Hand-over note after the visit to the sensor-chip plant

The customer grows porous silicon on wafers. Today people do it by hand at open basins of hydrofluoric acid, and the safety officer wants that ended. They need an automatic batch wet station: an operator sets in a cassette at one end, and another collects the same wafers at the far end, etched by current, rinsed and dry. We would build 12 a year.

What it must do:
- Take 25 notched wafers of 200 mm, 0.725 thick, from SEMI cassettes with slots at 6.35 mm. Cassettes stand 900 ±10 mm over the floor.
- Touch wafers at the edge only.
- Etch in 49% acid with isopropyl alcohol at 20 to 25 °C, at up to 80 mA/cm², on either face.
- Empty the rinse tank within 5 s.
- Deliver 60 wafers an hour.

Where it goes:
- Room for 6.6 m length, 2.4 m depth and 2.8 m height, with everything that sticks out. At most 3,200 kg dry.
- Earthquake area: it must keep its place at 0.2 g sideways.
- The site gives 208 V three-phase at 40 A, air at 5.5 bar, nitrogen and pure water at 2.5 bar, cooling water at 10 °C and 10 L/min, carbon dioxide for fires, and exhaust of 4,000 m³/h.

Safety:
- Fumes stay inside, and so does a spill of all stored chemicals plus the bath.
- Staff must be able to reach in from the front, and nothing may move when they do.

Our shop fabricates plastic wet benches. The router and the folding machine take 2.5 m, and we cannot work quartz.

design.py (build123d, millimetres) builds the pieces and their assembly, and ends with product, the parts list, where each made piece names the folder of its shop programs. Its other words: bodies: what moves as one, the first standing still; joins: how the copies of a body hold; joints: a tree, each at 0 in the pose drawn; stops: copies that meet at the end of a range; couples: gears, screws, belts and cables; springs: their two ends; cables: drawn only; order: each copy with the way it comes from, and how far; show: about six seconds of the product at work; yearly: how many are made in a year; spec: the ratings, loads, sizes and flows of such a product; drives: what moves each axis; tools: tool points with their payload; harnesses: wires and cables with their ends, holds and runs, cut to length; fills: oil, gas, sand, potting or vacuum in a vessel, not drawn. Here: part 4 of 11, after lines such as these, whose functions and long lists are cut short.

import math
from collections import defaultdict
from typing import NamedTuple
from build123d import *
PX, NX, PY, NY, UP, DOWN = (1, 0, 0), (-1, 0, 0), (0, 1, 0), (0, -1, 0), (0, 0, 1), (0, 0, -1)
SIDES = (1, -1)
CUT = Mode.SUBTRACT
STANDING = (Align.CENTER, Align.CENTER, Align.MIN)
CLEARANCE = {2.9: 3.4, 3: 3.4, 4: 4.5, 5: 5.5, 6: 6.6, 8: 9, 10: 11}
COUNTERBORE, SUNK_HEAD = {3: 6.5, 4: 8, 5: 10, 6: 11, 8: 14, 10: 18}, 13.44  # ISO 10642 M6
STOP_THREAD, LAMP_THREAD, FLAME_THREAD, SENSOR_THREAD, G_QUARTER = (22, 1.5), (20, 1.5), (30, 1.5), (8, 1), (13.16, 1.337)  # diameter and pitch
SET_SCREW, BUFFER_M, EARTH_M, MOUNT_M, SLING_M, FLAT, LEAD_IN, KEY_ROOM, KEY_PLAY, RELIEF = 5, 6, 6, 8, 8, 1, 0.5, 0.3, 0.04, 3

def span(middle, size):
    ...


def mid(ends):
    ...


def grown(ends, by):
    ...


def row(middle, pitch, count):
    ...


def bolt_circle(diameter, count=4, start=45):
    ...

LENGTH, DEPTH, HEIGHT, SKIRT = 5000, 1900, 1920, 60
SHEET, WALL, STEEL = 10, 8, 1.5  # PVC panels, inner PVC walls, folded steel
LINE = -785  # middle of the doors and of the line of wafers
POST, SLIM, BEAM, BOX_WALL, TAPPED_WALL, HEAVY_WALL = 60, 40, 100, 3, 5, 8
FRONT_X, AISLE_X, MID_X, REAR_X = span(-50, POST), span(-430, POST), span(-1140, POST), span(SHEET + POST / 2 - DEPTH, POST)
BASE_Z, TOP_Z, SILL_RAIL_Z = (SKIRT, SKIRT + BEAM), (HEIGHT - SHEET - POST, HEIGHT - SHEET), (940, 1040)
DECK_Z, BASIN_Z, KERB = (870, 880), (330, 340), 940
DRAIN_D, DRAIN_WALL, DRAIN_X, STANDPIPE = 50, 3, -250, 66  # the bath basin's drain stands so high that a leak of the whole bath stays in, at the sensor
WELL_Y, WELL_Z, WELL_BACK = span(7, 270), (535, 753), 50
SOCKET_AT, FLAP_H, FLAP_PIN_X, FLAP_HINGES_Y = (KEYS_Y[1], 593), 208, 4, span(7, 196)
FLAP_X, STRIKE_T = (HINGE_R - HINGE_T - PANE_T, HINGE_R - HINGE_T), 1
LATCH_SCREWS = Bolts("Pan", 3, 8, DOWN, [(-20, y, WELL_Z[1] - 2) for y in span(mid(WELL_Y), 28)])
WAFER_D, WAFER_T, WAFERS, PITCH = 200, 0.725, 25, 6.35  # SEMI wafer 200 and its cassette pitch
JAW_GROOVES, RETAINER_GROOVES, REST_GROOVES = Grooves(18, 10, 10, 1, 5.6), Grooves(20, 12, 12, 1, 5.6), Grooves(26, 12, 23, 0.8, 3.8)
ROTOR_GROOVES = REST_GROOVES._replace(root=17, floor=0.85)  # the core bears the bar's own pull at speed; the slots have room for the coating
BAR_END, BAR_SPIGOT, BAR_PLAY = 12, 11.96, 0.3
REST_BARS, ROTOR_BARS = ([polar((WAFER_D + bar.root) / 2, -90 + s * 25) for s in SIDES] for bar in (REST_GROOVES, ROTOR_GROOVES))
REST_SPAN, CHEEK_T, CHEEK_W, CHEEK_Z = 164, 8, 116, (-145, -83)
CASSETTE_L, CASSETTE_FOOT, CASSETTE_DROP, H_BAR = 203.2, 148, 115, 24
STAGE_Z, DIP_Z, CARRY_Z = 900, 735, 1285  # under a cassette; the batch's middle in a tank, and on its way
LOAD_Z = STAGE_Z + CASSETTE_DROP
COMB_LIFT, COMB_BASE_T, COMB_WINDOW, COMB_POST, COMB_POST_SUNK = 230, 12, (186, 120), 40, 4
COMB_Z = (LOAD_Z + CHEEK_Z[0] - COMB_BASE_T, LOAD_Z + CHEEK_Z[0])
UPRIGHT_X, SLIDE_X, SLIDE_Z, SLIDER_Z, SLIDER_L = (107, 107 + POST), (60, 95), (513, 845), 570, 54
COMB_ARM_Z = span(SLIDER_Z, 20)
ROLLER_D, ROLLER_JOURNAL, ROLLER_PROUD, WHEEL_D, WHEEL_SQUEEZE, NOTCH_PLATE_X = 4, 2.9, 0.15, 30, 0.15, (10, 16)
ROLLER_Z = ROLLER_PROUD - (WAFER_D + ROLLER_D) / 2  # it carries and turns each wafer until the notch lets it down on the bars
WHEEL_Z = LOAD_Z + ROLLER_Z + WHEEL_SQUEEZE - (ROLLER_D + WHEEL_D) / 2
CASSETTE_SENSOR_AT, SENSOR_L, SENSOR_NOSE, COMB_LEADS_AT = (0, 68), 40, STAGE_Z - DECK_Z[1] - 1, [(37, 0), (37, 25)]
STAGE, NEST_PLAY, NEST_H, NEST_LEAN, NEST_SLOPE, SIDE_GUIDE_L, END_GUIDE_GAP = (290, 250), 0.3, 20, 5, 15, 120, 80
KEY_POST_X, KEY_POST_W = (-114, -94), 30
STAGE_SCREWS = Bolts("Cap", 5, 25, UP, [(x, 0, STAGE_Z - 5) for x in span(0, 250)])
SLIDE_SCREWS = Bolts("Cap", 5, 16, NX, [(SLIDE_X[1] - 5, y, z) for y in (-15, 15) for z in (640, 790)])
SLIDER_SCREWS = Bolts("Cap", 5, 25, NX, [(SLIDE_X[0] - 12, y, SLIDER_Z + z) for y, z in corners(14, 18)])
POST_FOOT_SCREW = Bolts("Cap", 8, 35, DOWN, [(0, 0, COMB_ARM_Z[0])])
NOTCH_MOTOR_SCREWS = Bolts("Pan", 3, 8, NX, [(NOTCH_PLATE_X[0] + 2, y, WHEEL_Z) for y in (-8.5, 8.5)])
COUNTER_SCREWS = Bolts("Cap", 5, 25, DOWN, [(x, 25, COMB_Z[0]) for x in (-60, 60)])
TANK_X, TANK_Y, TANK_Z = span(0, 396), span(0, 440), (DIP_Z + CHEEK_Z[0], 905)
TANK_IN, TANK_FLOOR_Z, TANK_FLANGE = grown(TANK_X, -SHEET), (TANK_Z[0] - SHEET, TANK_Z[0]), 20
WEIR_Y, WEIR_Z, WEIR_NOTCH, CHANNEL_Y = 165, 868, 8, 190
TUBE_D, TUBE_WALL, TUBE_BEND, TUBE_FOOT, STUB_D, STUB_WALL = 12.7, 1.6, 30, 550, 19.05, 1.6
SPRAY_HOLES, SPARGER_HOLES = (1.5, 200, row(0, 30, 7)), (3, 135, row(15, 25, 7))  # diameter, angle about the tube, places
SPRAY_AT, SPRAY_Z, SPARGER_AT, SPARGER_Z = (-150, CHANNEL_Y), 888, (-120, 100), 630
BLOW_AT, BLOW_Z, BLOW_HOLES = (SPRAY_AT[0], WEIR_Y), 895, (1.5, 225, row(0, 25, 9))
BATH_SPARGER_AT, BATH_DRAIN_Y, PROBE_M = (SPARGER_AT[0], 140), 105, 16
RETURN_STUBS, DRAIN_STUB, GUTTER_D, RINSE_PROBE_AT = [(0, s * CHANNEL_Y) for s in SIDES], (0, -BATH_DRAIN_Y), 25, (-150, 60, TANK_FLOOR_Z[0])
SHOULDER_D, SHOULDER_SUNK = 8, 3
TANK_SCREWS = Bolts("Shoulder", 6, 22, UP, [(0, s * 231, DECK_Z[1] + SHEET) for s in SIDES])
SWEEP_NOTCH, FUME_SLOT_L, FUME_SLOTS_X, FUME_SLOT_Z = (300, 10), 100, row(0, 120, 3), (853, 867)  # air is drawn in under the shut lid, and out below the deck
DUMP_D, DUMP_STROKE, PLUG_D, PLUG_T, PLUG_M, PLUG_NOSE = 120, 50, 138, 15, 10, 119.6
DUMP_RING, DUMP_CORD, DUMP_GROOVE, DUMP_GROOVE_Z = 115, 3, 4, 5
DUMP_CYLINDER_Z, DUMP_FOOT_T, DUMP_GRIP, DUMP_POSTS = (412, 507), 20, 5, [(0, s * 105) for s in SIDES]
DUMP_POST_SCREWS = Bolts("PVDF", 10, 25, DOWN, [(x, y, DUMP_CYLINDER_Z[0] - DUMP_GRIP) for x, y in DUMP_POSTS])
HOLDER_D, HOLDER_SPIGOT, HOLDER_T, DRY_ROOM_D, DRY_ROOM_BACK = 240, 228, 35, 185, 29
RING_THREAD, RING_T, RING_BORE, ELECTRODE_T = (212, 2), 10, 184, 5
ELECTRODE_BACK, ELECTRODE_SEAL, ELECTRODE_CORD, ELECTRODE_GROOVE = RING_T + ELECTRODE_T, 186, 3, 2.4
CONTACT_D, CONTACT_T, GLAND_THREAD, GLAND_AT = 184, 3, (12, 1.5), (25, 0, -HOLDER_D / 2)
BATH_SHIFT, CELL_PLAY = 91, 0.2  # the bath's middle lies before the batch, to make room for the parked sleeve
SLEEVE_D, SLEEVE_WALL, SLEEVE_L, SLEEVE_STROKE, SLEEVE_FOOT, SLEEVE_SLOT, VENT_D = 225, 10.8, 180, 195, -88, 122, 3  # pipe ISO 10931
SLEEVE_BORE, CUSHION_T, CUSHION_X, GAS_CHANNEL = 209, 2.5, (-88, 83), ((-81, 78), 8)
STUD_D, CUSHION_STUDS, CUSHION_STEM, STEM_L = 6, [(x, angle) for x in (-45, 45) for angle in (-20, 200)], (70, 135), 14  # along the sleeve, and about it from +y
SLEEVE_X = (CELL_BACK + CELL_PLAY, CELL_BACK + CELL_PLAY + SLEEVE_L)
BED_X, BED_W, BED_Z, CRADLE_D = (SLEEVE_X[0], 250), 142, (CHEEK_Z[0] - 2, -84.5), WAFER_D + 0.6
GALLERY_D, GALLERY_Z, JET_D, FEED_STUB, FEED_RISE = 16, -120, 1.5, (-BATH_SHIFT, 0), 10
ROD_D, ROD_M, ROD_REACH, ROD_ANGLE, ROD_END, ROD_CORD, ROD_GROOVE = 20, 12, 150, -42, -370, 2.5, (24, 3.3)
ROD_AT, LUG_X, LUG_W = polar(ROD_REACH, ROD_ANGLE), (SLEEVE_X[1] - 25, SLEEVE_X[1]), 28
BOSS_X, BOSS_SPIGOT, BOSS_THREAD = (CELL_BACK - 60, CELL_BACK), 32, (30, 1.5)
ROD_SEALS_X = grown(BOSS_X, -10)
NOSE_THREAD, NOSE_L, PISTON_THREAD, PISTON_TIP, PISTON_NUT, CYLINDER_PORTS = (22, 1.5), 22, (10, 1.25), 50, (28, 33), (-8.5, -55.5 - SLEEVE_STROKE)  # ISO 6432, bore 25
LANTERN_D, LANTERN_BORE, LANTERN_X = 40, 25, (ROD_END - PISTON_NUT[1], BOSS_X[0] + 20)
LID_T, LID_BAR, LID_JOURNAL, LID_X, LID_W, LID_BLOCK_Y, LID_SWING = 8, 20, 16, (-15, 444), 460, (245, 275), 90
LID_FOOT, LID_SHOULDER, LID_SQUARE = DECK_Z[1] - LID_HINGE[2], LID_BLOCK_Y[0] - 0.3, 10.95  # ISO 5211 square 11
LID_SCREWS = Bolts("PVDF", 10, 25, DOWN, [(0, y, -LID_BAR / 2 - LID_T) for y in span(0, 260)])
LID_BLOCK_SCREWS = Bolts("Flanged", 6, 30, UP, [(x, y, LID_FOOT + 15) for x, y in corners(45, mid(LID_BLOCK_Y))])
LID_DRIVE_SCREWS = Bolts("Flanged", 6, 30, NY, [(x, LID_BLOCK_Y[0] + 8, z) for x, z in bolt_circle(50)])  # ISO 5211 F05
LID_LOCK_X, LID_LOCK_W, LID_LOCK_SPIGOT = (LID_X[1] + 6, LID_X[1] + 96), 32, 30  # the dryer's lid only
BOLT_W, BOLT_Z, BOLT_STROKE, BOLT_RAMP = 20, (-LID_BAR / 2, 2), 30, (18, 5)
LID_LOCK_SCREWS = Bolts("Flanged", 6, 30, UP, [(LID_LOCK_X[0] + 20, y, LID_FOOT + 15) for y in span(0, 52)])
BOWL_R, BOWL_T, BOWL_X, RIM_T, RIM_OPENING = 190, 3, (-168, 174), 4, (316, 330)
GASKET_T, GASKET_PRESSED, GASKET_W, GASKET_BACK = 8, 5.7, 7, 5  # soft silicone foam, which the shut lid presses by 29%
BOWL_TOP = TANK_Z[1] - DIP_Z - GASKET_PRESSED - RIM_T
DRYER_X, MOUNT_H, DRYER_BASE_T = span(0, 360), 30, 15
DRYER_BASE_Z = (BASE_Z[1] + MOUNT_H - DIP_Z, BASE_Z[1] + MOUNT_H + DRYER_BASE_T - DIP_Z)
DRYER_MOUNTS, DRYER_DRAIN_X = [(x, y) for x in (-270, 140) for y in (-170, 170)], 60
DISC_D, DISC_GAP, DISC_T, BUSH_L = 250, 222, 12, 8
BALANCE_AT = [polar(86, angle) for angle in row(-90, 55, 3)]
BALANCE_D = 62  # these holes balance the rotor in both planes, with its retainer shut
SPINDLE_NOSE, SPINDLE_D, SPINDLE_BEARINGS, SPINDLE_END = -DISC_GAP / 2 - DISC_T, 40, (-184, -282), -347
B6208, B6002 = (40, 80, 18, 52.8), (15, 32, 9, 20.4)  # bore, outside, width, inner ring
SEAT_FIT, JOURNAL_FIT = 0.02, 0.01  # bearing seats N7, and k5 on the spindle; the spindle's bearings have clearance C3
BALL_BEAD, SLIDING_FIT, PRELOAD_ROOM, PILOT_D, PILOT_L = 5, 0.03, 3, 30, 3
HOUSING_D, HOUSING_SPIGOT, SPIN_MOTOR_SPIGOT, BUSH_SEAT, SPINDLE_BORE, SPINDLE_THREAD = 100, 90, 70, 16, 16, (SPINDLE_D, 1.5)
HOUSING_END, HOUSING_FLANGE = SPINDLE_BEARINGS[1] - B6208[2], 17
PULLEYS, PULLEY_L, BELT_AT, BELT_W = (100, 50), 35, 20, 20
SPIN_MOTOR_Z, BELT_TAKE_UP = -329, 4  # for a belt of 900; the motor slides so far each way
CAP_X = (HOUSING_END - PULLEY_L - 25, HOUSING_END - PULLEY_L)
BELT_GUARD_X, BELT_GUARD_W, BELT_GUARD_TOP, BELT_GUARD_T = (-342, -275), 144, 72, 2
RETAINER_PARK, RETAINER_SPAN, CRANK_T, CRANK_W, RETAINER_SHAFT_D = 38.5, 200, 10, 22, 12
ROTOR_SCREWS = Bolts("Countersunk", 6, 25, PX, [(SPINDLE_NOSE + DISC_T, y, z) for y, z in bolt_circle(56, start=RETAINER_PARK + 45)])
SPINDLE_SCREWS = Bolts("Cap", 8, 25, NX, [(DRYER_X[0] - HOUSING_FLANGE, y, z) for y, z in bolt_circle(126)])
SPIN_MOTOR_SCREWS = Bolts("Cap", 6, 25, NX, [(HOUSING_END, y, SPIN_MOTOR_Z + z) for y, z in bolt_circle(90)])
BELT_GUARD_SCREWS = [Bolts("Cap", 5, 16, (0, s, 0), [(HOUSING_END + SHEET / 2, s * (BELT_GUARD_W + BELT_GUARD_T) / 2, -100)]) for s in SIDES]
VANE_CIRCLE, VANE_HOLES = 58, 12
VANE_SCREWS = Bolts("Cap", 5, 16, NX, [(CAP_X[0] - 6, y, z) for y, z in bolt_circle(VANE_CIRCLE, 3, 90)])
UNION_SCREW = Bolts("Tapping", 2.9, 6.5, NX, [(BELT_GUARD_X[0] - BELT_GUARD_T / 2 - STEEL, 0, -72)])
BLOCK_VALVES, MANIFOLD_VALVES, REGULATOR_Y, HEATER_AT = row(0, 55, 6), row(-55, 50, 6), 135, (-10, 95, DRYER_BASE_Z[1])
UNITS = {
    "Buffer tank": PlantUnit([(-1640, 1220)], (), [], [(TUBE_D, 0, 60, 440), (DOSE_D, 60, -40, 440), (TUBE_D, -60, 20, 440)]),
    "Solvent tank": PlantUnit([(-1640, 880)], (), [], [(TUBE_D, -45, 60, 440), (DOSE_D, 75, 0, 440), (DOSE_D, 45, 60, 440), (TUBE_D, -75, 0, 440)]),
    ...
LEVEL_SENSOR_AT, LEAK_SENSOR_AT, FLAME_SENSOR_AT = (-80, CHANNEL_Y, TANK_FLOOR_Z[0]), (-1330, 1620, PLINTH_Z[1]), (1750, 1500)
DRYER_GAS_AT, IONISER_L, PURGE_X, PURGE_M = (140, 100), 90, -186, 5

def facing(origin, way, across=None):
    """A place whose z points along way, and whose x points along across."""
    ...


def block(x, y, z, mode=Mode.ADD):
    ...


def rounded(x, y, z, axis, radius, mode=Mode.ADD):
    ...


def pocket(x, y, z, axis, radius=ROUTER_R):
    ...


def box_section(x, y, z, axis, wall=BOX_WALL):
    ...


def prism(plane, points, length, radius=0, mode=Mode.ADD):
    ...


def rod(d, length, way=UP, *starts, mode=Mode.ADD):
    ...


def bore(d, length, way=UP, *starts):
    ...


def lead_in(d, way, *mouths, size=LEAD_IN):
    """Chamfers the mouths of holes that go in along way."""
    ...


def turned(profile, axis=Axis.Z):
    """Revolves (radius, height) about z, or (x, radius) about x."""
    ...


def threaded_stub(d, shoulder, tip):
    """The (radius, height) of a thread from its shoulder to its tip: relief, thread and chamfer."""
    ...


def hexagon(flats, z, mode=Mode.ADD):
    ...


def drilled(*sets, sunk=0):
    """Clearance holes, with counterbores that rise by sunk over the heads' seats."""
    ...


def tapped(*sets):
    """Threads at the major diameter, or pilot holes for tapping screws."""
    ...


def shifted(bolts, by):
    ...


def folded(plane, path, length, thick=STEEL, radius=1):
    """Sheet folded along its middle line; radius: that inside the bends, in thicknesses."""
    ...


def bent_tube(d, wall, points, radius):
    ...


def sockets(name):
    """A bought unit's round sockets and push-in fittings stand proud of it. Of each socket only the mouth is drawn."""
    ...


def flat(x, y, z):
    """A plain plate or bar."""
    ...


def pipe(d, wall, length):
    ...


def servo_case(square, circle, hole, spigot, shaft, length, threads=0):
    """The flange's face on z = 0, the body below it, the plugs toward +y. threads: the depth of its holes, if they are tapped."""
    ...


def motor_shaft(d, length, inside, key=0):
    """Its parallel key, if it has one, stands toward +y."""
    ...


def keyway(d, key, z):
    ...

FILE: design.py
def make_flap_latch():
    with BuildPart() as latch:
        block((-30, FLAP_PIN_X - FLAP_X[1] - STRIKE_T), span(mid(WELL_Y), 18), (WELL_Z[1] - 20, WELL_Z[1]))
        block((-28, -12), span(mid(WELL_Y), 38), (WELL_Z[1] - 2, WELL_Z[1]))
        drilled(LATCH_SCREWS)
    return latch.part


# ================================================================ wafers, loader and unloader
def make_wafer():
    with BuildPart() as wafer:
        rod(WAFER_D, WAFER_T, PX, (-WAFER_T / 2, 0, 0))
        prism(Plane.YZ.offset(-1), [(0, 1 - WAFER_D / 2), (-2, -1 - WAFER_D / 2), (2, -1 - WAFER_D / 2)], 2, mode=CUT)
    return wafer.part


def make_cassette():
    """SEMI wafer slots 200: 25 at 6.35, the first 25.4 from the H-bar end, bottoms 202 apart and 1.7 wide."""
    with BuildPart() as slot:
        half = [(-2.5, 0), (-2.5, 93), (-0.85, 101), (0.85, 101), (2.5, 93), (2.5, 0)]
        turned(half, Axis.X)
        prism(Plane.XY, [*half[1:-1], *[(x, -r) for x, r in half[-2:0:-1]]], 110)
    with BuildPart() as cassette:
        foot, low = CASSETTE_FOOT / 2, -CASSETTE_DROP
        wall = [(116.5, 104), (116.5, 98), (108, 98), (108, -35), (foot, -85), (foot, low), (64, low), (64, -68), (93, -25), (93, 104)]
        for s in SIDES:
            prism(Plane.YZ.offset(-CASSETTE_L / 2), [(s * y, z) for y, z in wall], CASSETTE_L)
        block((-CASSETTE_L / 2, 8 - CASSETTE_L / 2), span(0, 200), span(0, H_BAR))
        block((CASSETTE_L / 2 - 8, CASSETTE_L / 2), span(0, 200), (-30, 104))
        with Locations(*[(x, 0, 0) for x in row(0, PITCH, WAFERS)]):
            add(slot.part, mode=CUT)
    return cassette.part


def grooved_bar(shape, between, end):
    """25 grooves at the cassette's pitch, and a spigot at each end. A slot under the flanks keeps a wafer upright that has no other hold."""
    r, a, b = shape.d / 2, between / 2, between / 2 + end
    flank = list(dict.fromkeys([(shape.floor / 2, shape.root / 2), (shape.floor / 2, shape.neck / 2), (shape.mouth / 2, r)]))
    grooves = [(x + s * wide, high) for x in row(0, PITCH, WAFERS) for s in (-1, 1) for wide, high in flank[::s]]
    with BuildPart() as bar:
        spigot = [(a, r), (a, BAR_SPIGOT / 2), (b - LEAD_IN, BAR_SPIGOT / 2), (b, BAR_SPIGOT / 2 - LEAD_IN), (b, 0)]
        turned([*[(-x, y) for x, y in spigot[::-1]], *grooves, *spigot], Axis.X)
    return bar.part


def make_rest_bar():
    return grooved_bar(REST_GROOVES, REST_SPAN, CHEEK_T)


def make_rest_cheek():
    with BuildPart() as cheek:
        block(span(0, CHEEK_T), span(0, CHEEK_W), CHEEK_Z)
        bore(BAR_END, CHEEK_T, PX, *[(-CHEEK_T / 2, y, z) for y, z in REST_BARS])
        bore(ROLLER_JOURNAL + 0.1, CHEEK_T, PX, (-CHEEK_T / 2, 0, ROLLER_Z))
    return cheek.part


def make_comb_base():
    with BuildPart() as base:
        block(span(0, REST_SPAN + 2 * CHEEK_T), span(0, CHEEK_W), COMB_Z)
        drilled(COUNTER_SCREWS)
        pocket(span(COMB_LEADS_AT[0][0], 12), (-6, CHEEK_W), COMB_Z, "Z", 5)  # the leads are laid in from the side
    return base.part


def make_comb_post():
    with BuildPart() as post:
        block(span(0, COMB_POST), span(0, COMB_POST), (COMB_ARM_Z[1] - COMB_POST_SUNK, COMB_Z[0]))
        tapped(POST_FOOT_SCREW)
    return post.part


def make_comb_arm():
    with BuildPart() as arm:
        block((SLIDE_X[0] - 12, SLIDE_X[0]), span(0, 40), span(SLIDER_Z, 50))
        block((-30, SLIDE_X[0]), span(0, 40), COMB_ARM_Z)
        block(span(0, COMB_POST + 0.1), span(0, 40), span(COMB_ARM_Z[1], 2 * COMB_POST_SUNK), CUT)  # keeps the comb square to the cassette
        drilled(SLIDER_SCREWS, POST_FOOT_SCREW)
    return arm.part


def make_comb_slide():
    with BuildPart() as slide:
        axis, low = SLIDE_X[1] - 19, SLIDER_Z - SLIDER_L / 2
        block((SLIDE_X[0] + 4, SLIDE_X[1]), span(0, 60), SLIDE_Z)
        block((SLIDE_X[0], SLIDE_X[1] - 10), span(0, 40.2), (low, low + SLIDER_L + COMB_LIFT), CUT)
        rod(12, SLIDE_Z[1] - SLIDE_Z[0], UP, (axis, 0, SLIDE_Z[0]))
        rounded(span(axis, 57), span(0, 57), (SLIDE_Z[0] - 113, SLIDE_Z[0]), "Z", 6)
        drilled(SLIDE_SCREWS, sunk=6)
        sockets("Comb slide")
    return slide.part


def make_comb_slider():
    with BuildPart() as slider:
        block((SLIDE_X[0], SLIDE_X[1] - 10.1), span(0, 40), span(SLIDER_Z, SLIDER_L))
        bore(12.1, SLIDER_L, UP, (SLIDE_X[1] - 19, 0, SLIDER_Z - SLIDER_L / 2))
        tapped(SLIDER_SCREWS)
    return slider.part


def guide_section(inside, outside, lean):
    """A guide's outline from the nest outward: upright at the foot, then sloping back."""
    top, s = STAGE_Z + NEST_H, math.copysign(1, inside)
    return [(inside, STAGE_Z), (inside, top - NEST_SLOPE), (inside + s * lean, top), (outside, top), (outside, STAGE_Z)]


def guided_stage(lean):
    """Six sloping guides lead the cassette's feet into the nest, whose corners are open."""
    with BuildPart() as stage:
        (long, wide), z = STAGE, (DECK_Z[1], STAGE_Z)
        block(span(0, long), span(0, wide), z)
        for s in SIDES:
            prism(Plane.XZ.offset(-wide / 2), guide_section(s * (CASSETTE_L / 2 + NEST_PLAY), s * long / 2, lean), wide)
            prism(Plane.YZ.offset(-SIDE_GUIDE_L / 2), guide_section(s * (CASSETTE_FOOT / 2 + NEST_PLAY), s * wide / 2, lean), SIDE_GUIDE_L)
        block(span(0, long), span(0, END_GUIDE_GAP), (STAGE_Z, STAGE_Z + NEST_H), CUT)
        pocket(span(0, COMB_WINDOW[0]), span(0, COMB_WINDOW[1]), z, "Z", 5.5)
        bore(SENSOR_THREAD[0], STAGE_Z - z[0], UP, (*CASSETTE_SENSOR_AT, z[0]))
        drilled(STAGE_SCREWS, sunk=5)
    return stage.part


def make_cassette_stage():
    return guided_stage(NEST_LEAN)


def make_key_post():
    """Ends 2 under the cassette's H-bar; a cassette that is turned round lands on it with its end wall, 16 above its seat and the sensor."""
    return flat(KEY_POST_X, span(0, KEY_POST_W), (STAGE_Z, LOAD_Z - H_BAR / 2 - 2))


def make_cassette_sensor():
    """Sold with its lock nut, which is run up under the stage; its face ends 1 below the cassette."""
    with BuildPart() as sensor:
        rod(SENSOR_THREAD[0], SENSOR_L - 8, DOWN, (0, 0, SENSOR_NOSE))
        hexagon(13, (-4, 0))
        sockets("Cassette sensor")
    return sensor.part


def make_notch_roller():
    with BuildPart() as roller:
        rod(ROLLER_D, REST_SPAN - 0.4, PX, (0.2 - REST_SPAN / 2, 0, 0))
        rod(ROLLER_JOURNAL, REST_SPAN + 2 * CHEEK_T, PX, (-CHEEK_T - REST_SPAN / 2, 0, 0))
        chamfer([roller.edges().sort_by(Axis.X)[k] for k in (0, -1)], LEAD_IN)
    return roller.part


def make_notch_motor_plate():
    with BuildPart() as plate:
        block(NOTCH_PLATE_X, span(0, 30), (COMB_Z[1], WHEEL_Z + 12))
        bore(7.1, 6, PX, (NOTCH_PLATE_X[0], 0, WHEEL_Z))
        drilled(NOTCH_MOTOR_SCREWS, sunk=2)
    return plate.part


def make_notch_motor():
    with BuildPart() as motor:
        rod(25, 52, PX, (NOTCH_PLATE_X[1], 0, WHEEL_Z))
        rod(7, 2.5, NX, (NOTCH_PLATE_X[1], 0, WHEEL_Z))
        bore(4.1, 12.5, PX, (NOTCH_PLATE_X[1] - 2.5, 0, WHEEL_Z))
        tapped(NOTCH_MOTOR_SCREWS)
    return motor.part


def make_notch_motor_shaft():
    with BuildPart() as shaft:
        add(motor_shaft(4, 25, 10))
        block(span(0, 4), (1.5, 2), (7, 25), CUT)
    return shaft.part


def make_friction_wheel():
    with BuildPart() as wheel:
        rod(WHEEL_D, 10, UP, (0, 0, 11))
        rod(10, 18, UP, (0, 0, 7))
        bore(4, 25)
        block(span(0, 4), (1.5, 3), (7, 25))
    return wheel.part


def make_wafer_counter():
    with BuildPart() as counter:
        block(span(0, 162), span(25, 14), (COMB_Z[1], COMB_Z[1] + 30))
        with Locations(*[(x, 25, COMB_Z[1] + 30) for x in row(0, PITCH, WAFERS)]):  # an eye under each wafer
            Cylinder(1.5, 2, mode=CUT)
        tapped(COUNTER_SCREWS)
    return counter.part


# ================================================================ tanks: welded PVDF
def both_ways(x, y):
    return [(s * x, s * y) for s in SIDES]


def tank_floor(*holes):
    with BuildPart() as floor:
        block(TANK_X, TANK_Y, TANK_FLOOR_Z)
        for d, places in holes:
            bore(d, SHEET, UP, *[(x, y, TANK_FLOOR_Z[0]) for x, y in places])
    return floor.part


def make_cleaner_floor():
    return tank_floor((TUBE_D, both_ways(*SPRAY_AT) + both_ways(*BLOW_AT)), (DRAIN_D, [(0, 0)]))


def make_bath_floor():
    with BuildPart() as floor:
        add(tank_floor((TUBE_D, both_ways(*BATH_SPARGER_AT)), (STUB_D, [*RETURN_STUBS, DRAIN_STUB, FEED_STUB]), (PROBE_M, both_ways(*LEVEL_SENSOR_AT[:2]))))
        pocket([x - BATH_SHIFT for x in grown(BED_X, CELL_PLAY)], span(0, BED_W + 2 * CELL_PLAY), (DIP_Z + BED_Z[0], TANK_Z[0]), "Z")
    return floor.part


def make_rinse_floor():
    with BuildPart() as floor:
        add(tank_floor((TUBE_D, both_ways(*SPRAY_AT) + both_ways(*SPARGER_AT)), (GUTTER_D, RETURN_STUBS),
                       (PROBE_M, both_ways(*RINSE_PROBE_AT[:2])), (DUMP_D, [(0, 0)])))
        lead_in(DUMP_D, UP, (0, 0, TANK_FLOOR_Z[0]), size=1)
    return floor.part


def make_tank_end():
    return flat(span(0, SHEET), TANK_Y, TANK_Z)


def make_bath_end():
    with BuildPart() as end:
        add(make_tank_end())
        bore(HOLDER_SPIGOT, SHEET, PX, (-SHEET / 2, 0, DIP_Z))
        pocket(span(0, SHEET), span(0, SWEEP_NOTCH[0]), span(TANK_Z[1], 2 * SWEEP_NOTCH[1]), "X", 6)
    return end.part


def make_bath_rear_end():
    with BuildPart() as end:
        add(make_bath_end())
        bore(BOSS_SPIGOT, SHEET, PX, (-SHEET / 2, -ROD_AT[0], DIP_Z + ROD_AT[1]))
    return end.part


def make_tank_side():
    """Its slots open into the exhaust plenum, which draws the fumes off the liquid, and the hydrogen from under the bath's lid."""
    with BuildPart() as side:
        block(TANK_IN, span(0, SHEET), TANK_Z)
        for x in FUME_SLOTS_X:
            pocket(span(x, FUME_SLOT_L), span(0, SHEET), FUME_SLOT_Z, "Y", 5)
    return side.part


def make_weir():
    with BuildPart() as weir:
        block(TANK_IN, span(0, SHEET), (TANK_Z[0], WEIR_Z))
        bore(2 * WEIR_NOTCH, SHEET, PY, *[(x, -SHEET / 2, WEIR_Z) for x in row(0, 30, 12)])  # scallops
    return weir.part


def make_tank_flange():
    with BuildPart() as flange:
        z = (DECK_Z[1], DECK_Z[1] + SHEET)
        rounded(grown(TANK_X, TANK_FLANGE), grown(TANK_Y, TANK_FLANGE), z, "Z", 10)
        block(TANK_X, TANK_Y, z, CUT)
        bore(8, SHEET, UP, *[(x, y, z[0]) for x in TANK_X for y in TANK_Y])  # corner reliefs
        bore(SHOULDER_D, SHEET, DOWN, *TANK_SCREWS.seats)
    return flange.part


def drilled_tube(x, z, end, holes):
    """Rises through the tank's floor at x, and runs on at the height z to the wall that closes its end."""
    d, angle, places = holes
    with BuildPart() as tube:
        bent_tube(TUBE_D, TUBE_WALL, [(x, 0, TUBE_FOOT), (x, 0, z), (end, 0, z)], TUBE_BEND)
        bore(d, TUBE_D, (0, *polar(1, angle)), *[(at, 0, z) for at in places])
    return tube.part


def make_spray_bar():
    return drilled_tube(SPRAY_AT[0], SPRAY_Z, TANK_IN[1], SPRAY_HOLES)


def make_blow_bar():
    """Nitrogen dries the jaws as they rise out of the cleaner."""
    return drilled_tube(BLOW_AT[0], BLOW_Z, TANK_IN[1], BLOW_HOLES)


def make_sparger():
    return drilled_tube(SPARGER_AT[0], SPARGER_Z, TANK_IN[1], SPARGER_HOLES)


def make_return_stub():
    return pipe(STUB_D, STUB_WALL, TANK_Z[0] - TUBE_FOOT)


def make_electrode_holder():
    """Welded through the end wall, flush with its inside; the room behind the electrode stays dry."""
    with BuildPart() as holder:
        r, seat, seal, ledge = RING_THREAD[0] / 2, WAFER_D / 2 + 0.25, ELECTRODE_SEAL / 2 + ELECTRODE_CORD, ELECTRODE_BACK + ELECTRODE_GROOVE
        turned([(0, r + LEAD_IN), (LEAD_IN, r), (RING_T - RELIEF, r), (RING_T - RELIEF, r + LEAD_IN), (RING_T, r + LEAD_IN), (RING_T, seat),
                (ELECTRODE_BACK, seat), (ELECTRODE_BACK, seal), (ledge, seal), (ledge, DRY_ROOM_D / 2), (DRY_ROOM_BACK, DRY_ROOM_D / 2), (DRY_ROOM_BACK, 0),
                (HOLDER_T, 0), (HOLDER_T, HOLDER_D / 2), (SHEET, HOLDER_D / 2), (SHEET, HOLDER_SPIGOT / 2), (0, HOLDER_SPIGOT / 2)], Axis.X)
        bore(GLAND_THREAD[0], 16, UP, GLAND_AT)
        bore(7, HOLDER_D / 4, UP, GLAND_AT)  # for the lead
    return holder.part


def make_electrode():
    with BuildPart() as plate:
        rod(WAFER_D, ELECTRODE_T, PX, (RING_T, 0, 0))
    return plate.part


def make_electrode_contact():
    """Spreads the current over the electrode's back, to which conductive silicone bonds it; its rim backs the seal, and the lead is soldered on."""
    with BuildPart() as contact:
        rod(CONTACT_D, CONTACT_T)
    return contact.part


def make_electrode_gland():
    with BuildPart() as gland:
        r = GLAND_THREAD[0] / 2
        turned([(0, -9), (r, -9), (r, 12), (7, 12), (7, 18), (5, 21), (0, 21)])
        hexagon(15, (0, 4))
        hexagon(15, (8, 15))
        bore(5.5, 30, UP, (0, 0, -9))
    return gland.part


def o_ring(inside, cord):
    with BuildPart() as ring:
        Torus((inside + cord) / 2, cord / 2)
    return ring.part


def make_electrode_seal():
    return o_ring(ELECTRODE_SEAL, ELECTRODE_CORD)


def make_electrode_ring():
    """Screwed in with a pin spanner until it meets the holder's shoulder."""
    with BuildPart() as ring:
        r = RING_THREAD[0] / 2
        turned([(0, RING_BORE / 2), (0, r), (RING_T - 1, r), (RING_T, r - 1), (RING_T, RING_BORE / 2)], Axis.X)
        bore(5, 6, PX, *[(0, y, z) for y, z in bolt_circle(r + RING_BORE / 2 - 1)])
    return ring.part


def cell_bed_block():
    with BuildPart() as bed:
        (y, z), x, wide = REST_BARS[0], span(0, REST_SPAN + 2 * CHEEK_T), REST_GROOVES.d
        rounded(BED_X, span(0, BED_W), BED_Z, "Z", 4)
        for s in SIDES:
            block(BED_X, (s * (SLEEVE_SLOT / 2 - 0.3), s * BED_W), (SLEEVE_FOOT, 0), CUT)
            pocket(x, span(s * y, wide), (z - wide / 2, 0), "Z", 5.5)
            bore(6, BED_W / 2 - y, (0, -s, 0), (x[1] - 9, s * BED_W / 2, z - wide / 2 + 3.5))  # drains the bar's pocket
        bore(STUB_D + CELL_PLAY, GALLERY_Z - BED_Z[0], UP, (0, 0, BED_Z[0]))
    return bed.part


def make_cell_bed():
    """Cradles the rims between the bars and guides the sleeve. It lifts out of its seat in the floor, to free the electrodes.
    It plugs on to the feed stub, and jets cooled acid into each gap of the batch; the end wall stops its gallery."""
    with BuildPart() as bed:
        add(cell_bed_block())
        bore(CRADLE_D, BED_X[1] - BED_X[0], PX, (BED_X[0], 0, 0))
        bore(GALLERY_D, REST_SPAN / 2 - BED_X[0], PX, (BED_X[0], 0, GALLERY_Z))
        bore(JET_D, -GALLERY_Z, UP, *[(at, 0, GALLERY_Z) for at in row(0, PITCH, WAFERS - 1)])
    return bed.part


def make_cell_sleeve():
    """Bored out of pipe. It is drawn over the batch up to the rear electrode, and carries the rim seal."""
    with BuildPart() as sleeve:
        rod(SLEEVE_D, SLEEVE_L, PX, (SLEEVE_X[0], 0, 0))
        bore(SLEEVE_BORE, SLEEVE_L, PX, (SLEEVE_X[0], 0, 0))
        for x, angle in (*CUSHION_STUDS, CUSHION_STEM):
            bore(STUD_D, SLEEVE_D, (0, *polar(1, angle)), (x, 0, 0))
        block(SLEEVE_X, span(0, SLEEVE_D), (-SLEEVE_D, SLEEVE_FOOT), CUT)
        block(SLEEVE_X, span(0, SLEEVE_SLOT), (SLEEVE_FOOT, 0), CUT)
        bore(VENT_D, SLEEVE_D, UP, *[(x, 0, 0) for x in row(-PITCH / 2, PITCH, WAFERS)])  # hydrogen leaves behind each wafer
    return sleeve.part


def make_rim_seal():
    """Drawn empty, when it passes 2 clear of the wafers. Blown up to 0.2 bar it closes on every rim, so that the current must cross the silicon."""
    with BuildPart() as seal:
        r, stud, outside = SLEEVE_BORE / 2, STUD_D / 2, SLEEVE_D / 2
        turned([(CUSHION_X[0], r), (CUSHION_X[1], r), (CUSHION_X[1], r - CUSHION_T), (CUSHION_X[0] + 6, r - CUSHION_T), (CUSHION_X[0], r - 1)], Axis.X)
        block(CUSHION_X, span(0, SLEEVE_SLOT), (-SLEEVE_D, 0), CUT)
        pocket(GAS_CHANNEL[0], span(0, GAS_CHANNEL[1]), (0, SLEEVE_D), "Z")
        for x, angle in (*CUSHION_STUDS, CUSHION_STEM):
            with Locations(facing((x, *polar(outside, angle)), (0, *polar(1, angle)))):
                Cylinder(stud, outside - r + 1, align=(Align.CENTER, Align.CENTER, Align.MAX))
                Cone(stud + 0.8, stud - 1, STEM_L if (x, angle) == CUSHION_STEM else 4, align=STANDING)
    return seal.part


def make_sleeve_lug():
    """Drawn from the rod's axis, with the sleeve toward -y."""
    with BuildPart() as lug:
        with BuildSketch(Plane.YZ.offset(LUG_X[0])):
            SlotCenterPoint((-ROD_REACH / 2, 0), (0, 0), LUG_W)
            with Locations((-ROD_REACH, 0)):
                Circle(SLEEVE_D / 2, mode=CUT)
            Circle(ROD_M / 2, mode=CUT)
        extrude(amount=LUG_X[1] - LUG_X[0])
    return lug.part


def make_sleeve_rod():
    with BuildPart() as bar:
        stub = [(x, r) for r, x in threaded_stub(ROD_M, LUG_X[0], LUG_X[1] - 1)]
        turned([(ROD_END, 0), (ROD_END, ROD_D / 2), (LUG_X[0] - 3, ROD_D / 2), (LUG_X[0], ROD_D / 2 - 1), *stub], Axis.X)
        bore(PISTON_THREAD[0], 24, PX, (ROD_END, 0, 0))
    return bar.part


def make_rod_boss():
    """What passes the first seal drips out of the cross hole on to the basin's leak sensor; the second seal wipes the rod."""
    with BuildPart() as boss:
        inside, r, wall, shoulder = (ROD_D + CELL_PLAY) / 2, BOSS_THREAD[0] / 2, BOSS_X[1] - SHEET, LANTERN_X[1]
        turned([(BOSS_X[1], inside), (BOSS_X[1], BOSS_SPIGOT / 2), (wall, BOSS_SPIGOT / 2), (wall, LANTERN_D / 2), (shoulder, LANTERN_D / 2), (shoulder, r - 1),
                (shoulder - RELIEF, r - 1), (shoulder - RELIEF, r), (BOSS_X[0] + 1, r), (BOSS_X[0], r - 1), (BOSS_X[0], inside)], Axis.X)
        bore(*ROD_GROOVE, PX, *[(x - ROD_GROOVE[1] / 2, 0, 0) for x in ROD_SEALS_X])
        bore(6, LANTERN_D, DOWN, (mid(BOSS_X), 0, 0))
    return boss.part


def make_rod_seal():
    return o_ring(ROD_D, ROD_CORD)


def make_cylinder_lantern():
    """Holds the cylinder behind the plenum wall, and houses its steel rod behind both seals; a cross hole vents it to the bay."""
    with BuildPart() as lantern:
        (rear, front), r, nose, boss = LANTERN_X, LANTERN_BORE / 2, NOSE_THREAD[0] / 2, BOSS_THREAD[0] / 2
        turned([(rear, nose), (rear, LANTERN_D / 2), (front, LANTERN_D / 2), (front, boss), (BOSS_X[0] - 6, boss), (BOSS_X[0] - 6, r),
                (rear + NOSE_L + 0.5, r), (rear + NOSE_L, nose)], Axis.X)
        bore(8, LANTERN_D, UP, (rear + NOSE_L + 12, 0, -LANTERN_D / 2))
    return lantern.part


def make_sleeve_cylinder():
    """The shoulder behind its nose lies on z = 0, and its ports face +x."""
    with BuildPart() as cylinder:
        end, eye = sum(CYLINDER_PORTS), 12
        turned([(0, NOSE_L), (NOSE_THREAD[0] / 2, NOSE_L), (NOSE_THREAD[0] / 2, 0), (15, 0), (15, -17), (13.25, -17),
                (13.25, end + 17), (15, end + 17), (15, end), (0, end)])
        rounded(span(0, 2 * eye), span(0, 16), (end - 2 * eye, end + eye), "Y", eye - 1)
        bore(8, 16, PY, (0, -8, end - eye))
        bore(25, -end - 34, DOWN, (0, 0, -17))
        bore(PISTON_THREAD[0] + 0.2, 2 * NOSE_L, DOWN, (0, 0, NOSE_L))
        block((13, 23), span(0, 12), span(mid(CYLINDER_PORTS), 30))  # where the leads of its two switches meet
        sockets("Sleeve cylinder")
    return cylinder.part

def make_sleeve_piston():
    with BuildPart() as piston:
        rod(24.8, 29, DOWN, (0, 0, -17.1 - SLEEVE_STROKE))
        rod(PISTON_THREAD[0], PISTON_TIP + SLEEVE_STROKE + 20, DOWN, (0, 0, PISTON_TIP))
        hexagon(17, PISTON_NUT)  # the lock nut that sets the sleeve to the wall
    return piston.part


def make_dump_plug():
    """Its nose seals in the floor's bore, and its rim stops under the floor."""
    with BuildPart() as plug:
        nose, root, (low, high) = PLUG_NOSE / 2, DUMP_RING / 2, span(DUMP_GROOVE_Z, DUMP_GROOVE)
        turned([(0, SHEET), (nose - 1, SHEET), (nose, SHEET - 1), (nose, high), (root, high), (root, low), (nose, low), (nose, 0),
                (PLUG_D / 2, 0), (PLUG_D / 2, -PLUG_T), *threaded_stub(PLUG_M, -PLUG_T, -PLUG_T - 14)])
    return plug.part


def make_dump_seal():
    return o_ring(DUMP_RING, DUMP_CORD)


def make_dump_post():
    with BuildPart() as post:
        rod(30, TANK_FLOOR_Z[0] - DUMP_CYLINDER_Z[0])
        tapped(DUMP_POST_SCREWS._replace(seats=[(0, 0, -DUMP_GRIP)]))
    return post.part


def make_dump_cylinder():
    with BuildPart() as cylinder:
        rounded(span(0, 65.5), span(0, 65.5), DUMP_CYLINDER_Z, "Z", 7)
        bore(16.1, 80, DOWN, (0, 0, DUMP_CYLINDER_Z[1]))
        rounded(span(0, 80), span(0, 250), (DUMP_CYLINDER_Z[0] - DUMP_FOOT_T, DUMP_CYLINDER_Z[0]), "Z", 10)
        drilled(DUMP_POST_SCREWS, sunk=DUMP_FOOT_T - DUMP_GRIP)
        sockets("Dump cylinder")
    return cylinder.part


def make_dump_rod():
    with BuildPart() as piston:
        rod(16, 88, DOWN)
        bore(10, 16, DOWN)
    return piston.part


# ================================================================ lids
def make_lid():
    with BuildPart() as lid:
        rounded(LID_X, span(0, LID_W), (-LID_BAR / 2 - LID_T, -LID_BAR / 2), "Z", 10)
        drilled(LID_SCREWS)
    return lid.part


def make_lid_shaft():
    with BuildPart() as shaft:
        block(span(0, LID_BAR), span(0, 2 * LID_SHOULDER), span(0, LID_BAR))
        rod(LID_JOURNAL - 0.1, 2 * LID_BLOCK_Y[1] - 1, PY, (0, 0.5 - LID_BLOCK_Y[1], 0))
        chamfer(shaft.edges().sort_by(Axis.Y)[0], 1)
        block(span(0, LID_SQUARE), (0, LID_BLOCK_Y[1] + 12), span(0, LID_SQUARE))
        tapped(LID_SCREWS._replace(length=LID_T + LID_BAR))
    return shaft.part


def make_lid_block():
    with BuildPart() as bearing:
        half = [(54, LID_FOOT), (54, LID_FOOT + 15), (32, LID_FOOT + 15), (32, 32)]
        prism(Plane.XZ.offset(-LID_BLOCK_Y[1]), half + [(-x, z) for x, z in half[::-1]], LID_BLOCK_Y[1] - LID_BLOCK_Y[0])
        fillet([edge for edge in bearing.edges().filter_by(Axis.Y) if abs(edge.center().X) < 40], 5.5)
        bore(LID_JOURNAL, LID_BLOCK_Y[1], PY)
        lead_in(LID_JOURNAL, PY, (0, LID_BLOCK_Y[0], 0))
        drilled(LID_BLOCK_SCREWS)
        drilled(LID_DRIVE_SCREWS, sunk=8)
    return bearing.part


def make_lid_actuator():
    with BuildPart() as actuator:
        y = (LID_BLOCK_Y[1], LID_BLOCK_Y[1] + 72)
        rounded(span(0, 111), y, span(0, 65), "X", 8)
        rod(62, 147, PX, (-73.5, mid(y), 0))
        bore(21.2, 66, PY, (0, y[0], 0))
        bore(17, 72, PY, (0, y[0], 0))
        tapped(LID_DRIVE_SCREWS)
        sockets("Lid actuator")
    return actuator.part


def make_lid_actuator_pinion():
    with BuildPart() as pinion:
        rod(21, 65.8, PY, (0, LID_BLOCK_Y[1] + 0.1, 0))
        rod(16.8, 84, PY, (0, LID_BLOCK_Y[1] + 0.1, 0))
        block(span(0, 11), (LID_BLOCK_Y[1], LID_BLOCK_Y[1] + 14), span(0, 11), CUT)
    return pinion.part


def make_lid_lock():
    """Its spigot passes through the deck, and has the air fitting and the switch's socket."""
    with BuildPart() as lock:
        rounded(LID_LOCK_X, span(0, LID_LOCK_W), (LID_FOOT, BOLT_Z[1] + 10), "Z", 4)
        rounded(LID_LOCK_X, span(0, 80), (LID_FOOT, LID_LOCK_SCREWS.seats[0][2]), "Z", 6)
        rod(LID_LOCK_SPIGOT - 0.5, SHEET, DOWN, (mid(LID_LOCK_X), 0, LID_FOOT))
        block((LID_LOCK_X[0], LID_LOCK_X[1] - 10), span(0, BOLT_W + 0.2), grown(BOLT_Z, 0.1), CUT)
        drilled(LID_LOCK_SCREWS)
        sockets("Lid lock")
    return lock.part


def make_lid_lock_bolt():
    """Its spring shoots it over the lid's edge, which the ramp presses down on the gasket; only air draws it back."""
    with BuildPart() as bolt:
        tip, tail, (low, high) = LID_LOCK_X[0] - 2 - BOLT_STROKE, LID_LOCK_X[1] - 10 - BOLT_STROKE, BOLT_Z
        prism(Plane.XZ.offset(-BOLT_W / 2), [(tip, low + BOLT_RAMP[1]), (tip + BOLT_RAMP[0], low), (tail, low), (tail, high), (tip, high)], BOLT_W)
    return bolt.part


# ================================================================ spin dryer
def make_dryer_mount():
    with BuildPart() as mount:
        rod(50, MOUNT_H)
        rod(8, MOUNT_H + 36, UP, (0, 0, -10))
    return mount.part


def make_dryer_bearer():
    with BuildPart() as bearer:
        box_section((MID_X[1], FRONT_X[0]), span(0, POST), BASE_Z, "X", HEAVY_WALL)
        bore(MOUNT_M, HEAVY_WALL, DOWN, *[(LINE + x, 0, BASE_Z[1]) for x, y in DRYER_MOUNTS if y > 0])
    return bearer.part


def make_dryer_base():
    with BuildPart() as base:
        rounded((BELT_GUARD_X[0] - 8, DRYER_X[1] + 15), span(0, 420), DRYER_BASE_Z, "Z", 10)
        bore(11, DRYER_BASE_T, UP, *[(x, y, DRYER_BASE_Z[0]) for x, y in DRYER_MOUNTS])
        bore(SLING_M, DRYER_BASE_T, UP, *[(x, y, DRYER_BASE_Z[0]) for x in (-225, 90) for y in (-198, 198)])  # for eye bolts
        tapped(shifted(UNITS["Gas heater"].screws, HEATER_AT))
        bore(DRAIN_D + 10, DRYER_BASE_T, UP, (DRYER_DRAIN_X, 0, DRYER_BASE_Z[0]))
    return base.part


def dryer_wall(x):
    with BuildPart() as wall:
        block(x, span(0, 2 * (BOWL_R + BOWL_T)), (DRYER_BASE_Z[1], BOWL_TOP))
        pocket(x, span(0, 240), span(DRYER_BASE_Z[1] + 175, 220), "X", 30)
    return wall.part


def make_dryer_rear_wall():
    with BuildPart() as wall:
        add(dryer_wall((DRYER_X[0], BOWL_X[0])))
        bore(HOUSING_SPIGOT, 12, PX, (DRYER_X[0], 0, 0))
        bore(G_QUARTER[0], 12, PX, (DRYER_X[0], *DRYER_GAS_AT))  # hot nitrogen comes in here
        tapped(SPINDLE_SCREWS._replace(length=24))
    return wall.part


def make_dryer_front_wall():
    return dryer_wall((BOWL_X[1], DRYER_X[1]))


def make_dryer_bowl():
    with BuildPart() as bowl:
        with BuildSketch(Plane.YZ.offset(BOWL_X[0])):
            for r, mode in ((BOWL_R + BOWL_T, Mode.ADD), (BOWL_R, CUT)):
                with BuildLine():
                    Polyline((-r, 0), (-r, BOWL_TOP), (r, BOWL_TOP), (r, 0))
                    ThreePointArc((r, 0), (0, -r), (-r, 0))
                make_face(mode=mode)
        extrude(amount=BOWL_X[1] - BOWL_X[0])
        bore(DRAIN_D, BOWL_R + BOWL_T, DOWN, (DRYER_DRAIN_X, 0, 0))
    return bowl.part


def make_dryer_drain():
    return pipe(DRAIN_D, STEEL, DIP_Z - BOWL_R - SKIRT)


def make_dryer_rim():
    with BuildPart() as rim:
        block(DRYER_X, span(0, 2 * (BOWL_R + BOWL_T)), (0, RIM_T))
        pocket(span(0, RIM_OPENING[0]), span(0, RIM_OPENING[1]), (0, RIM_T), "Z", 15)
    return rim.part


def make_dryer_gasket():
    with BuildPart() as gasket:
        x, y = (grown(span(0, size), GASKET_BACK) for size in RIM_OPENING)
        rounded(grown(x, GASKET_W), grown(y, GASKET_W), (0, GASKET_T), "Z", 20 + GASKET_W)
        pocket(x, y, (0, GASKET_T), "Z", 20)
    return gasket.part


def make_ioniser():
    """The hot nitrogen passes its needle on the way into the bowl, and takes the charge off the wafers."""
    with BuildPart() as ioniser:
        r = G_QUARTER[0] / 2
        turned([(4, -10), (r, -10), (r, 8), (17, 8), (17, 70), (11, 70), (11, IONISER_L), (4, IONISER_L)])
        hexagon(22, (0, 8))
        bore(8, 8)
        sockets("Ioniser")
    return ioniser.part


def make_spin_motor_plate():
    """Carries the motor in slots, which tension the belt, and rises on both sides of the spindle's housing as the back of the belt guard."""
    with BuildPart() as plate:
        block((HOUSING_END, HOUSING_END + SHEET), span(0, BELT_GUARD_W - BELT_GUARD_T), (DRYER_BASE_Z[1], BELT_GUARD_TOP))
        with BuildSketch(Plane.YZ.offset(HOUSING_END)):
            SlotCenterPoint((0, BELT_GUARD_TOP), (0, 0), HOUSING_D + 2)
            beside = max(y for x, y, z in SPIN_MOTOR_SCREWS.seats)
            with Locations((0, SPIN_MOTOR_Z)):
                SlotCenterToCenter(2 * BELT_TAKE_UP, SPIN_MOTOR_SPIGOT + 0.5, rotation=90)
                with Locations(*[(s * beside, 0) for s in SIDES]):
                    SlotCenterToCenter(2 * (beside + BELT_TAKE_UP), SPIN_MOTOR_SCREWS.d + 1, rotation=90)
        extrude(amount=SHEET, mode=CUT)
        tapped(*BELT_GUARD_SCREWS)
    return plate.part


def make_spin_motor():
    return servo_case(80, 90, SPIN_MOTOR_SCREWS.d, SPIN_MOTOR_SPIGOT, 19, 112, threads=17)


def make_spin_motor_shaft():
    return motor_shaft(19, 35, 84, key=6)


def make_spindle_housing():
    """The front bearing is pressed to its shoulder; the rear one slides in its seat before a wave spring."""
    with BuildPart() as housing:
        wall, seat, spigot = DRYER_X[0], (B6208[1] - SEAT_FIT) / 2, HOUSING_SPIGOT / 2 - 0.02
        front, rear, mouth, free = SPINDLE_BEARINGS[0] - B6208[2], SPINDLE_BEARINGS[1] + PRELOAD_ROOM, BOWL_X[0], (B6208[1] + SLIDING_FIT) / 2
        turned([(mouth - 1, seat), (mouth, seat + 1), (mouth, spigot - 1), (mouth - 1, spigot), (wall, spigot), (wall, 75), (wall - HOUSING_FLANGE, 75),
                (wall - HOUSING_FLANGE, HOUSING_D / 2), (HOUSING_END, HOUSING_D / 2), (HOUSING_END, free + 1),
                (HOUSING_END + 1, free), (rear, free), (rear, seat - 4), (front, seat - 4), (front, seat)], Axis.X)
        drilled(SPINDLE_SCREWS)
        port, slant = (PURGE_X, 75, 0), (*polar(1, -84), 0)  # nitrogen for the labyrinth comes in ahead of the bearing
        bore(PURGE_M, 12, slant, Vector(port) - slant)
        bore(3, 38, slant, port)
    return housing.part


def make_wave_spring():
    return pipe(79, 3.5, PRELOAD_ROOM)  # drawn as the room that it fills


def make_spindle():
    with BuildPart() as spindle:
        hollow, shoulder, r, seat = RETAINER_SHAFT_D / 2 + 0.5, SPINDLE_BEARINGS[0], SPINDLE_D / 2, (SPINDLE_D + JOURNAL_FIT) / 2
        wide, middle = SPINDLE_BORE / 2, mid((SPINDLE_NOSE, SPINDLE_END))
        labyrinth = [p for x in (-170, -175) for p in ((x, 39.5), (x, 36), (x - 3, 36), (x - 3, 39.5))]
        front, rear, clear = shoulder - B6208[2], SPINDLE_BEARINGS[1], r - SLIDING_FIT / 2
        relief = [(front, seat), (front, r - 0.5), (rear, r - 0.5), (rear, seat), (HOUSING_END, seat), (HOUSING_END - 1, clear),
                  (CAP_X[1] + 3, clear), (CAP_X[1] + 3, r - 1.2), (CAP_X[1], r - 1.2), (CAP_X[1], r)]
        tip, spigot = SPINDLE_NOSE + PILOT_L, PILOT_D / 2 - 0.01
        pilot = [(tip, hollow), (tip, spigot - LEAD_IN), (tip - LEAD_IN, spigot), (SPINDLE_NOSE, spigot)]
        turned([*pilot, (SPINDLE_NOSE, 39.5), *labyrinth, (shoulder + 4, 39.5), (shoulder + 4, 25), (shoulder, 25), (shoulder, seat),
                *relief, (SPINDLE_END + 1, r), (SPINDLE_END, r - 1), (SPINDLE_END, wide), (middle, wide), (middle + 0.5, hollow)], Axis.X)
        block(span(HOUSING_END - BELT_AT, 12), (r - FLAT, r + 1), span(0, SPINDLE_D), CUT)  # for the pulley's set screw
        tapped(ROTOR_SCREWS)
    return spindle.part


def make_spindle_spacer():
    return pipe(50, 4.9, SPINDLE_BEARINGS[0] - B6208[2] - SPINDLE_BEARINGS[1])


def make_spindle_cap():
    """Draws pulley, bearings and spacer together on M40 x 1.5, and carries the retainer's actuator in whichever holes its slots then meet."""
    with BuildPart() as cap:
        rod(72, CAP_X[1] - CAP_X[0], PX, (CAP_X[0], 0, 0))
        chamfer(cap.edges().filter_by(GeomType.CIRCLE), LEAD_IN)
        bore(SPINDLE_D, 19, NX, (CAP_X[1], 0, 0))
        bore(SPINDLE_D + 1, 4, NX, (CAP_X[1] - 15, 0, 0))  # the thread's relief
        lead_in(SPINDLE_D, NX, (CAP_X[1], 0, 0))
        bore(22, 25, NX, (CAP_X[1], 0, 0))
        tapped(VANE_SCREWS._replace(seats=[(CAP_X[0] - 6, y, z) for y, z in bolt_circle(VANE_CIRCLE, VANE_HOLES, 90)]))
    return cap.part


def pulley(d, shaft, start, key=0, flange=0):
    """Drawn to the tips of its teeth; the set screw goes in between two of them."""
    with BuildPart() as wheel:  # the teeth are left out
        r, hub, (a, b) = d / 2, shaft / 2 + 5, span(BELT_AT, BELT_W + 2)
        track = [(r + flange, a), (r, a), (r, b), (r + flange, b)] if flange else []
        turned([(shaft / 2, start), (hub, start), (hub, a - 2), (r + flange, a - 2), *track, (r + flange, b + 2), (hub, b + 2), (hub, PULLEY_L), (shaft / 2, PULLEY_L)])
        bore(SET_SCREW, r + 1, PX, (0, 0, BELT_AT))
        if key:
            keyway(shaft, key, (start, PULLEY_L))
    return wheel.part


def make_spindle_pulley():
    """It has no flanges, so the belt comes off with the motor's pulley alone."""
    return pulley(PULLEYS[0], SPINDLE_D, 0)


def make_motor_pulley():
    return pulley(PULLEYS[1], 19, 2, key=6, flange=4)


def make_spin_belt():
    lean = math.degrees(math.asin((PULLEYS[0] - PULLEYS[1]) / 2 / -SPIN_MOTOR_Z))
    with BuildPart() as belt:
        with BuildSketch(Plane.YZ.offset(HOUSING_END - BELT_AT)):
            for thick, mode in ((2.5, Mode.ADD), (0, CUT)):
                big, small = PULLEYS[0] / 2 + thick, PULLEYS[1] / 2 + thick
                (a, b), (c, d) = polar(big, -lean), polar(small, -lean)
                with BuildLine():
                    ThreePointArc((a, b), (0, big), (-a, b))
                    Line((-a, b), (-c, d + SPIN_MOTOR_Z))
                    ThreePointArc((-c, d + SPIN_MOTOR_Z), (0, SPIN_MOTOR_Z - small), (c, d + SPIN_MOTOR_Z))
                    Line((c, d + SPIN_MOTOR_Z), (a, b))
                make_face(mode=mode)
        extrude(amount=BELT_W / 2, both=True)
    return belt.part


def make_belt_guard():
    """Slides in on the base, over the spindle's cap, and is screwed to the edges of the motor plate."""
    with BuildPart() as guard:
        (rear, front), y, floor = BELT_GUARD_X, BELT_GUARD_W / 2, DRYER_BASE_Z[1]
        high, apron = BELT_GUARD_TOP - 5, HOUSING_END - BELT_GUARD_T
        folded(Plane.XZ.offset(5 - y), [(rear, high), (rear, BELT_GUARD_TOP), (apron, BELT_GUARD_TOP), (apron, 20)], BELT_GUARD_W - 10, BELT_GUARD_T)
        bore(PULLEYS[0] + 12, 2 * BELT_GUARD_T, NX, (HOUSING_END, 0, 0))  # the apron passes the pulley, and shuts the plate's slot
        folded(Plane.XY.offset(floor), [(front, -y), (rear, -y), (rear, y), (front, y)], high - floor, BELT_GUARD_T)
        bore(80, 2 * BELT_GUARD_T, PX, (rear - BELT_GUARD_T, 0, 0))
        drilled(*BELT_GUARD_SCREWS)
        tapped(UNION_SCREW)
    return guard.part


def make_rotor_disc():
    """The rear one sits on the spindle's pilot; the front one's recess and holes take the balancing machine's arbor."""
    with BuildPart() as disc:
        x = SPINDLE_NOSE
        rod(DISC_D, DISC_T, PX, (x, 0, 0))
        bore(BUSH_SEAT, DISC_T, PX, (x, 0, 0))
        bore(PILOT_D, PILOT_L + 0.5, PX, (x, 0, 0))
        bore(BAR_END, DISC_T, PX, *[(x, y, z) for y, z in ROTOR_BARS])
        bore(BALANCE_D, DISC_T, PX, *[(x, y, z) for y, z in BALANCE_AT])
        drilled(ROTOR_SCREWS)
        lead_in(CLEARANCE[6], NX, *ROTOR_SCREWS.seats, size=(SUNK_HEAD - CLEARANCE[6]) / 2)
    return disc.part


def make_rotor_bar():
    return grooved_bar(ROTOR_GROOVES, DISC_GAP, DISC_T)


def make_retainer_bar():
    return grooved_bar(RETAINER_GROOVES, RETAINER_SPAN, CRANK_T)
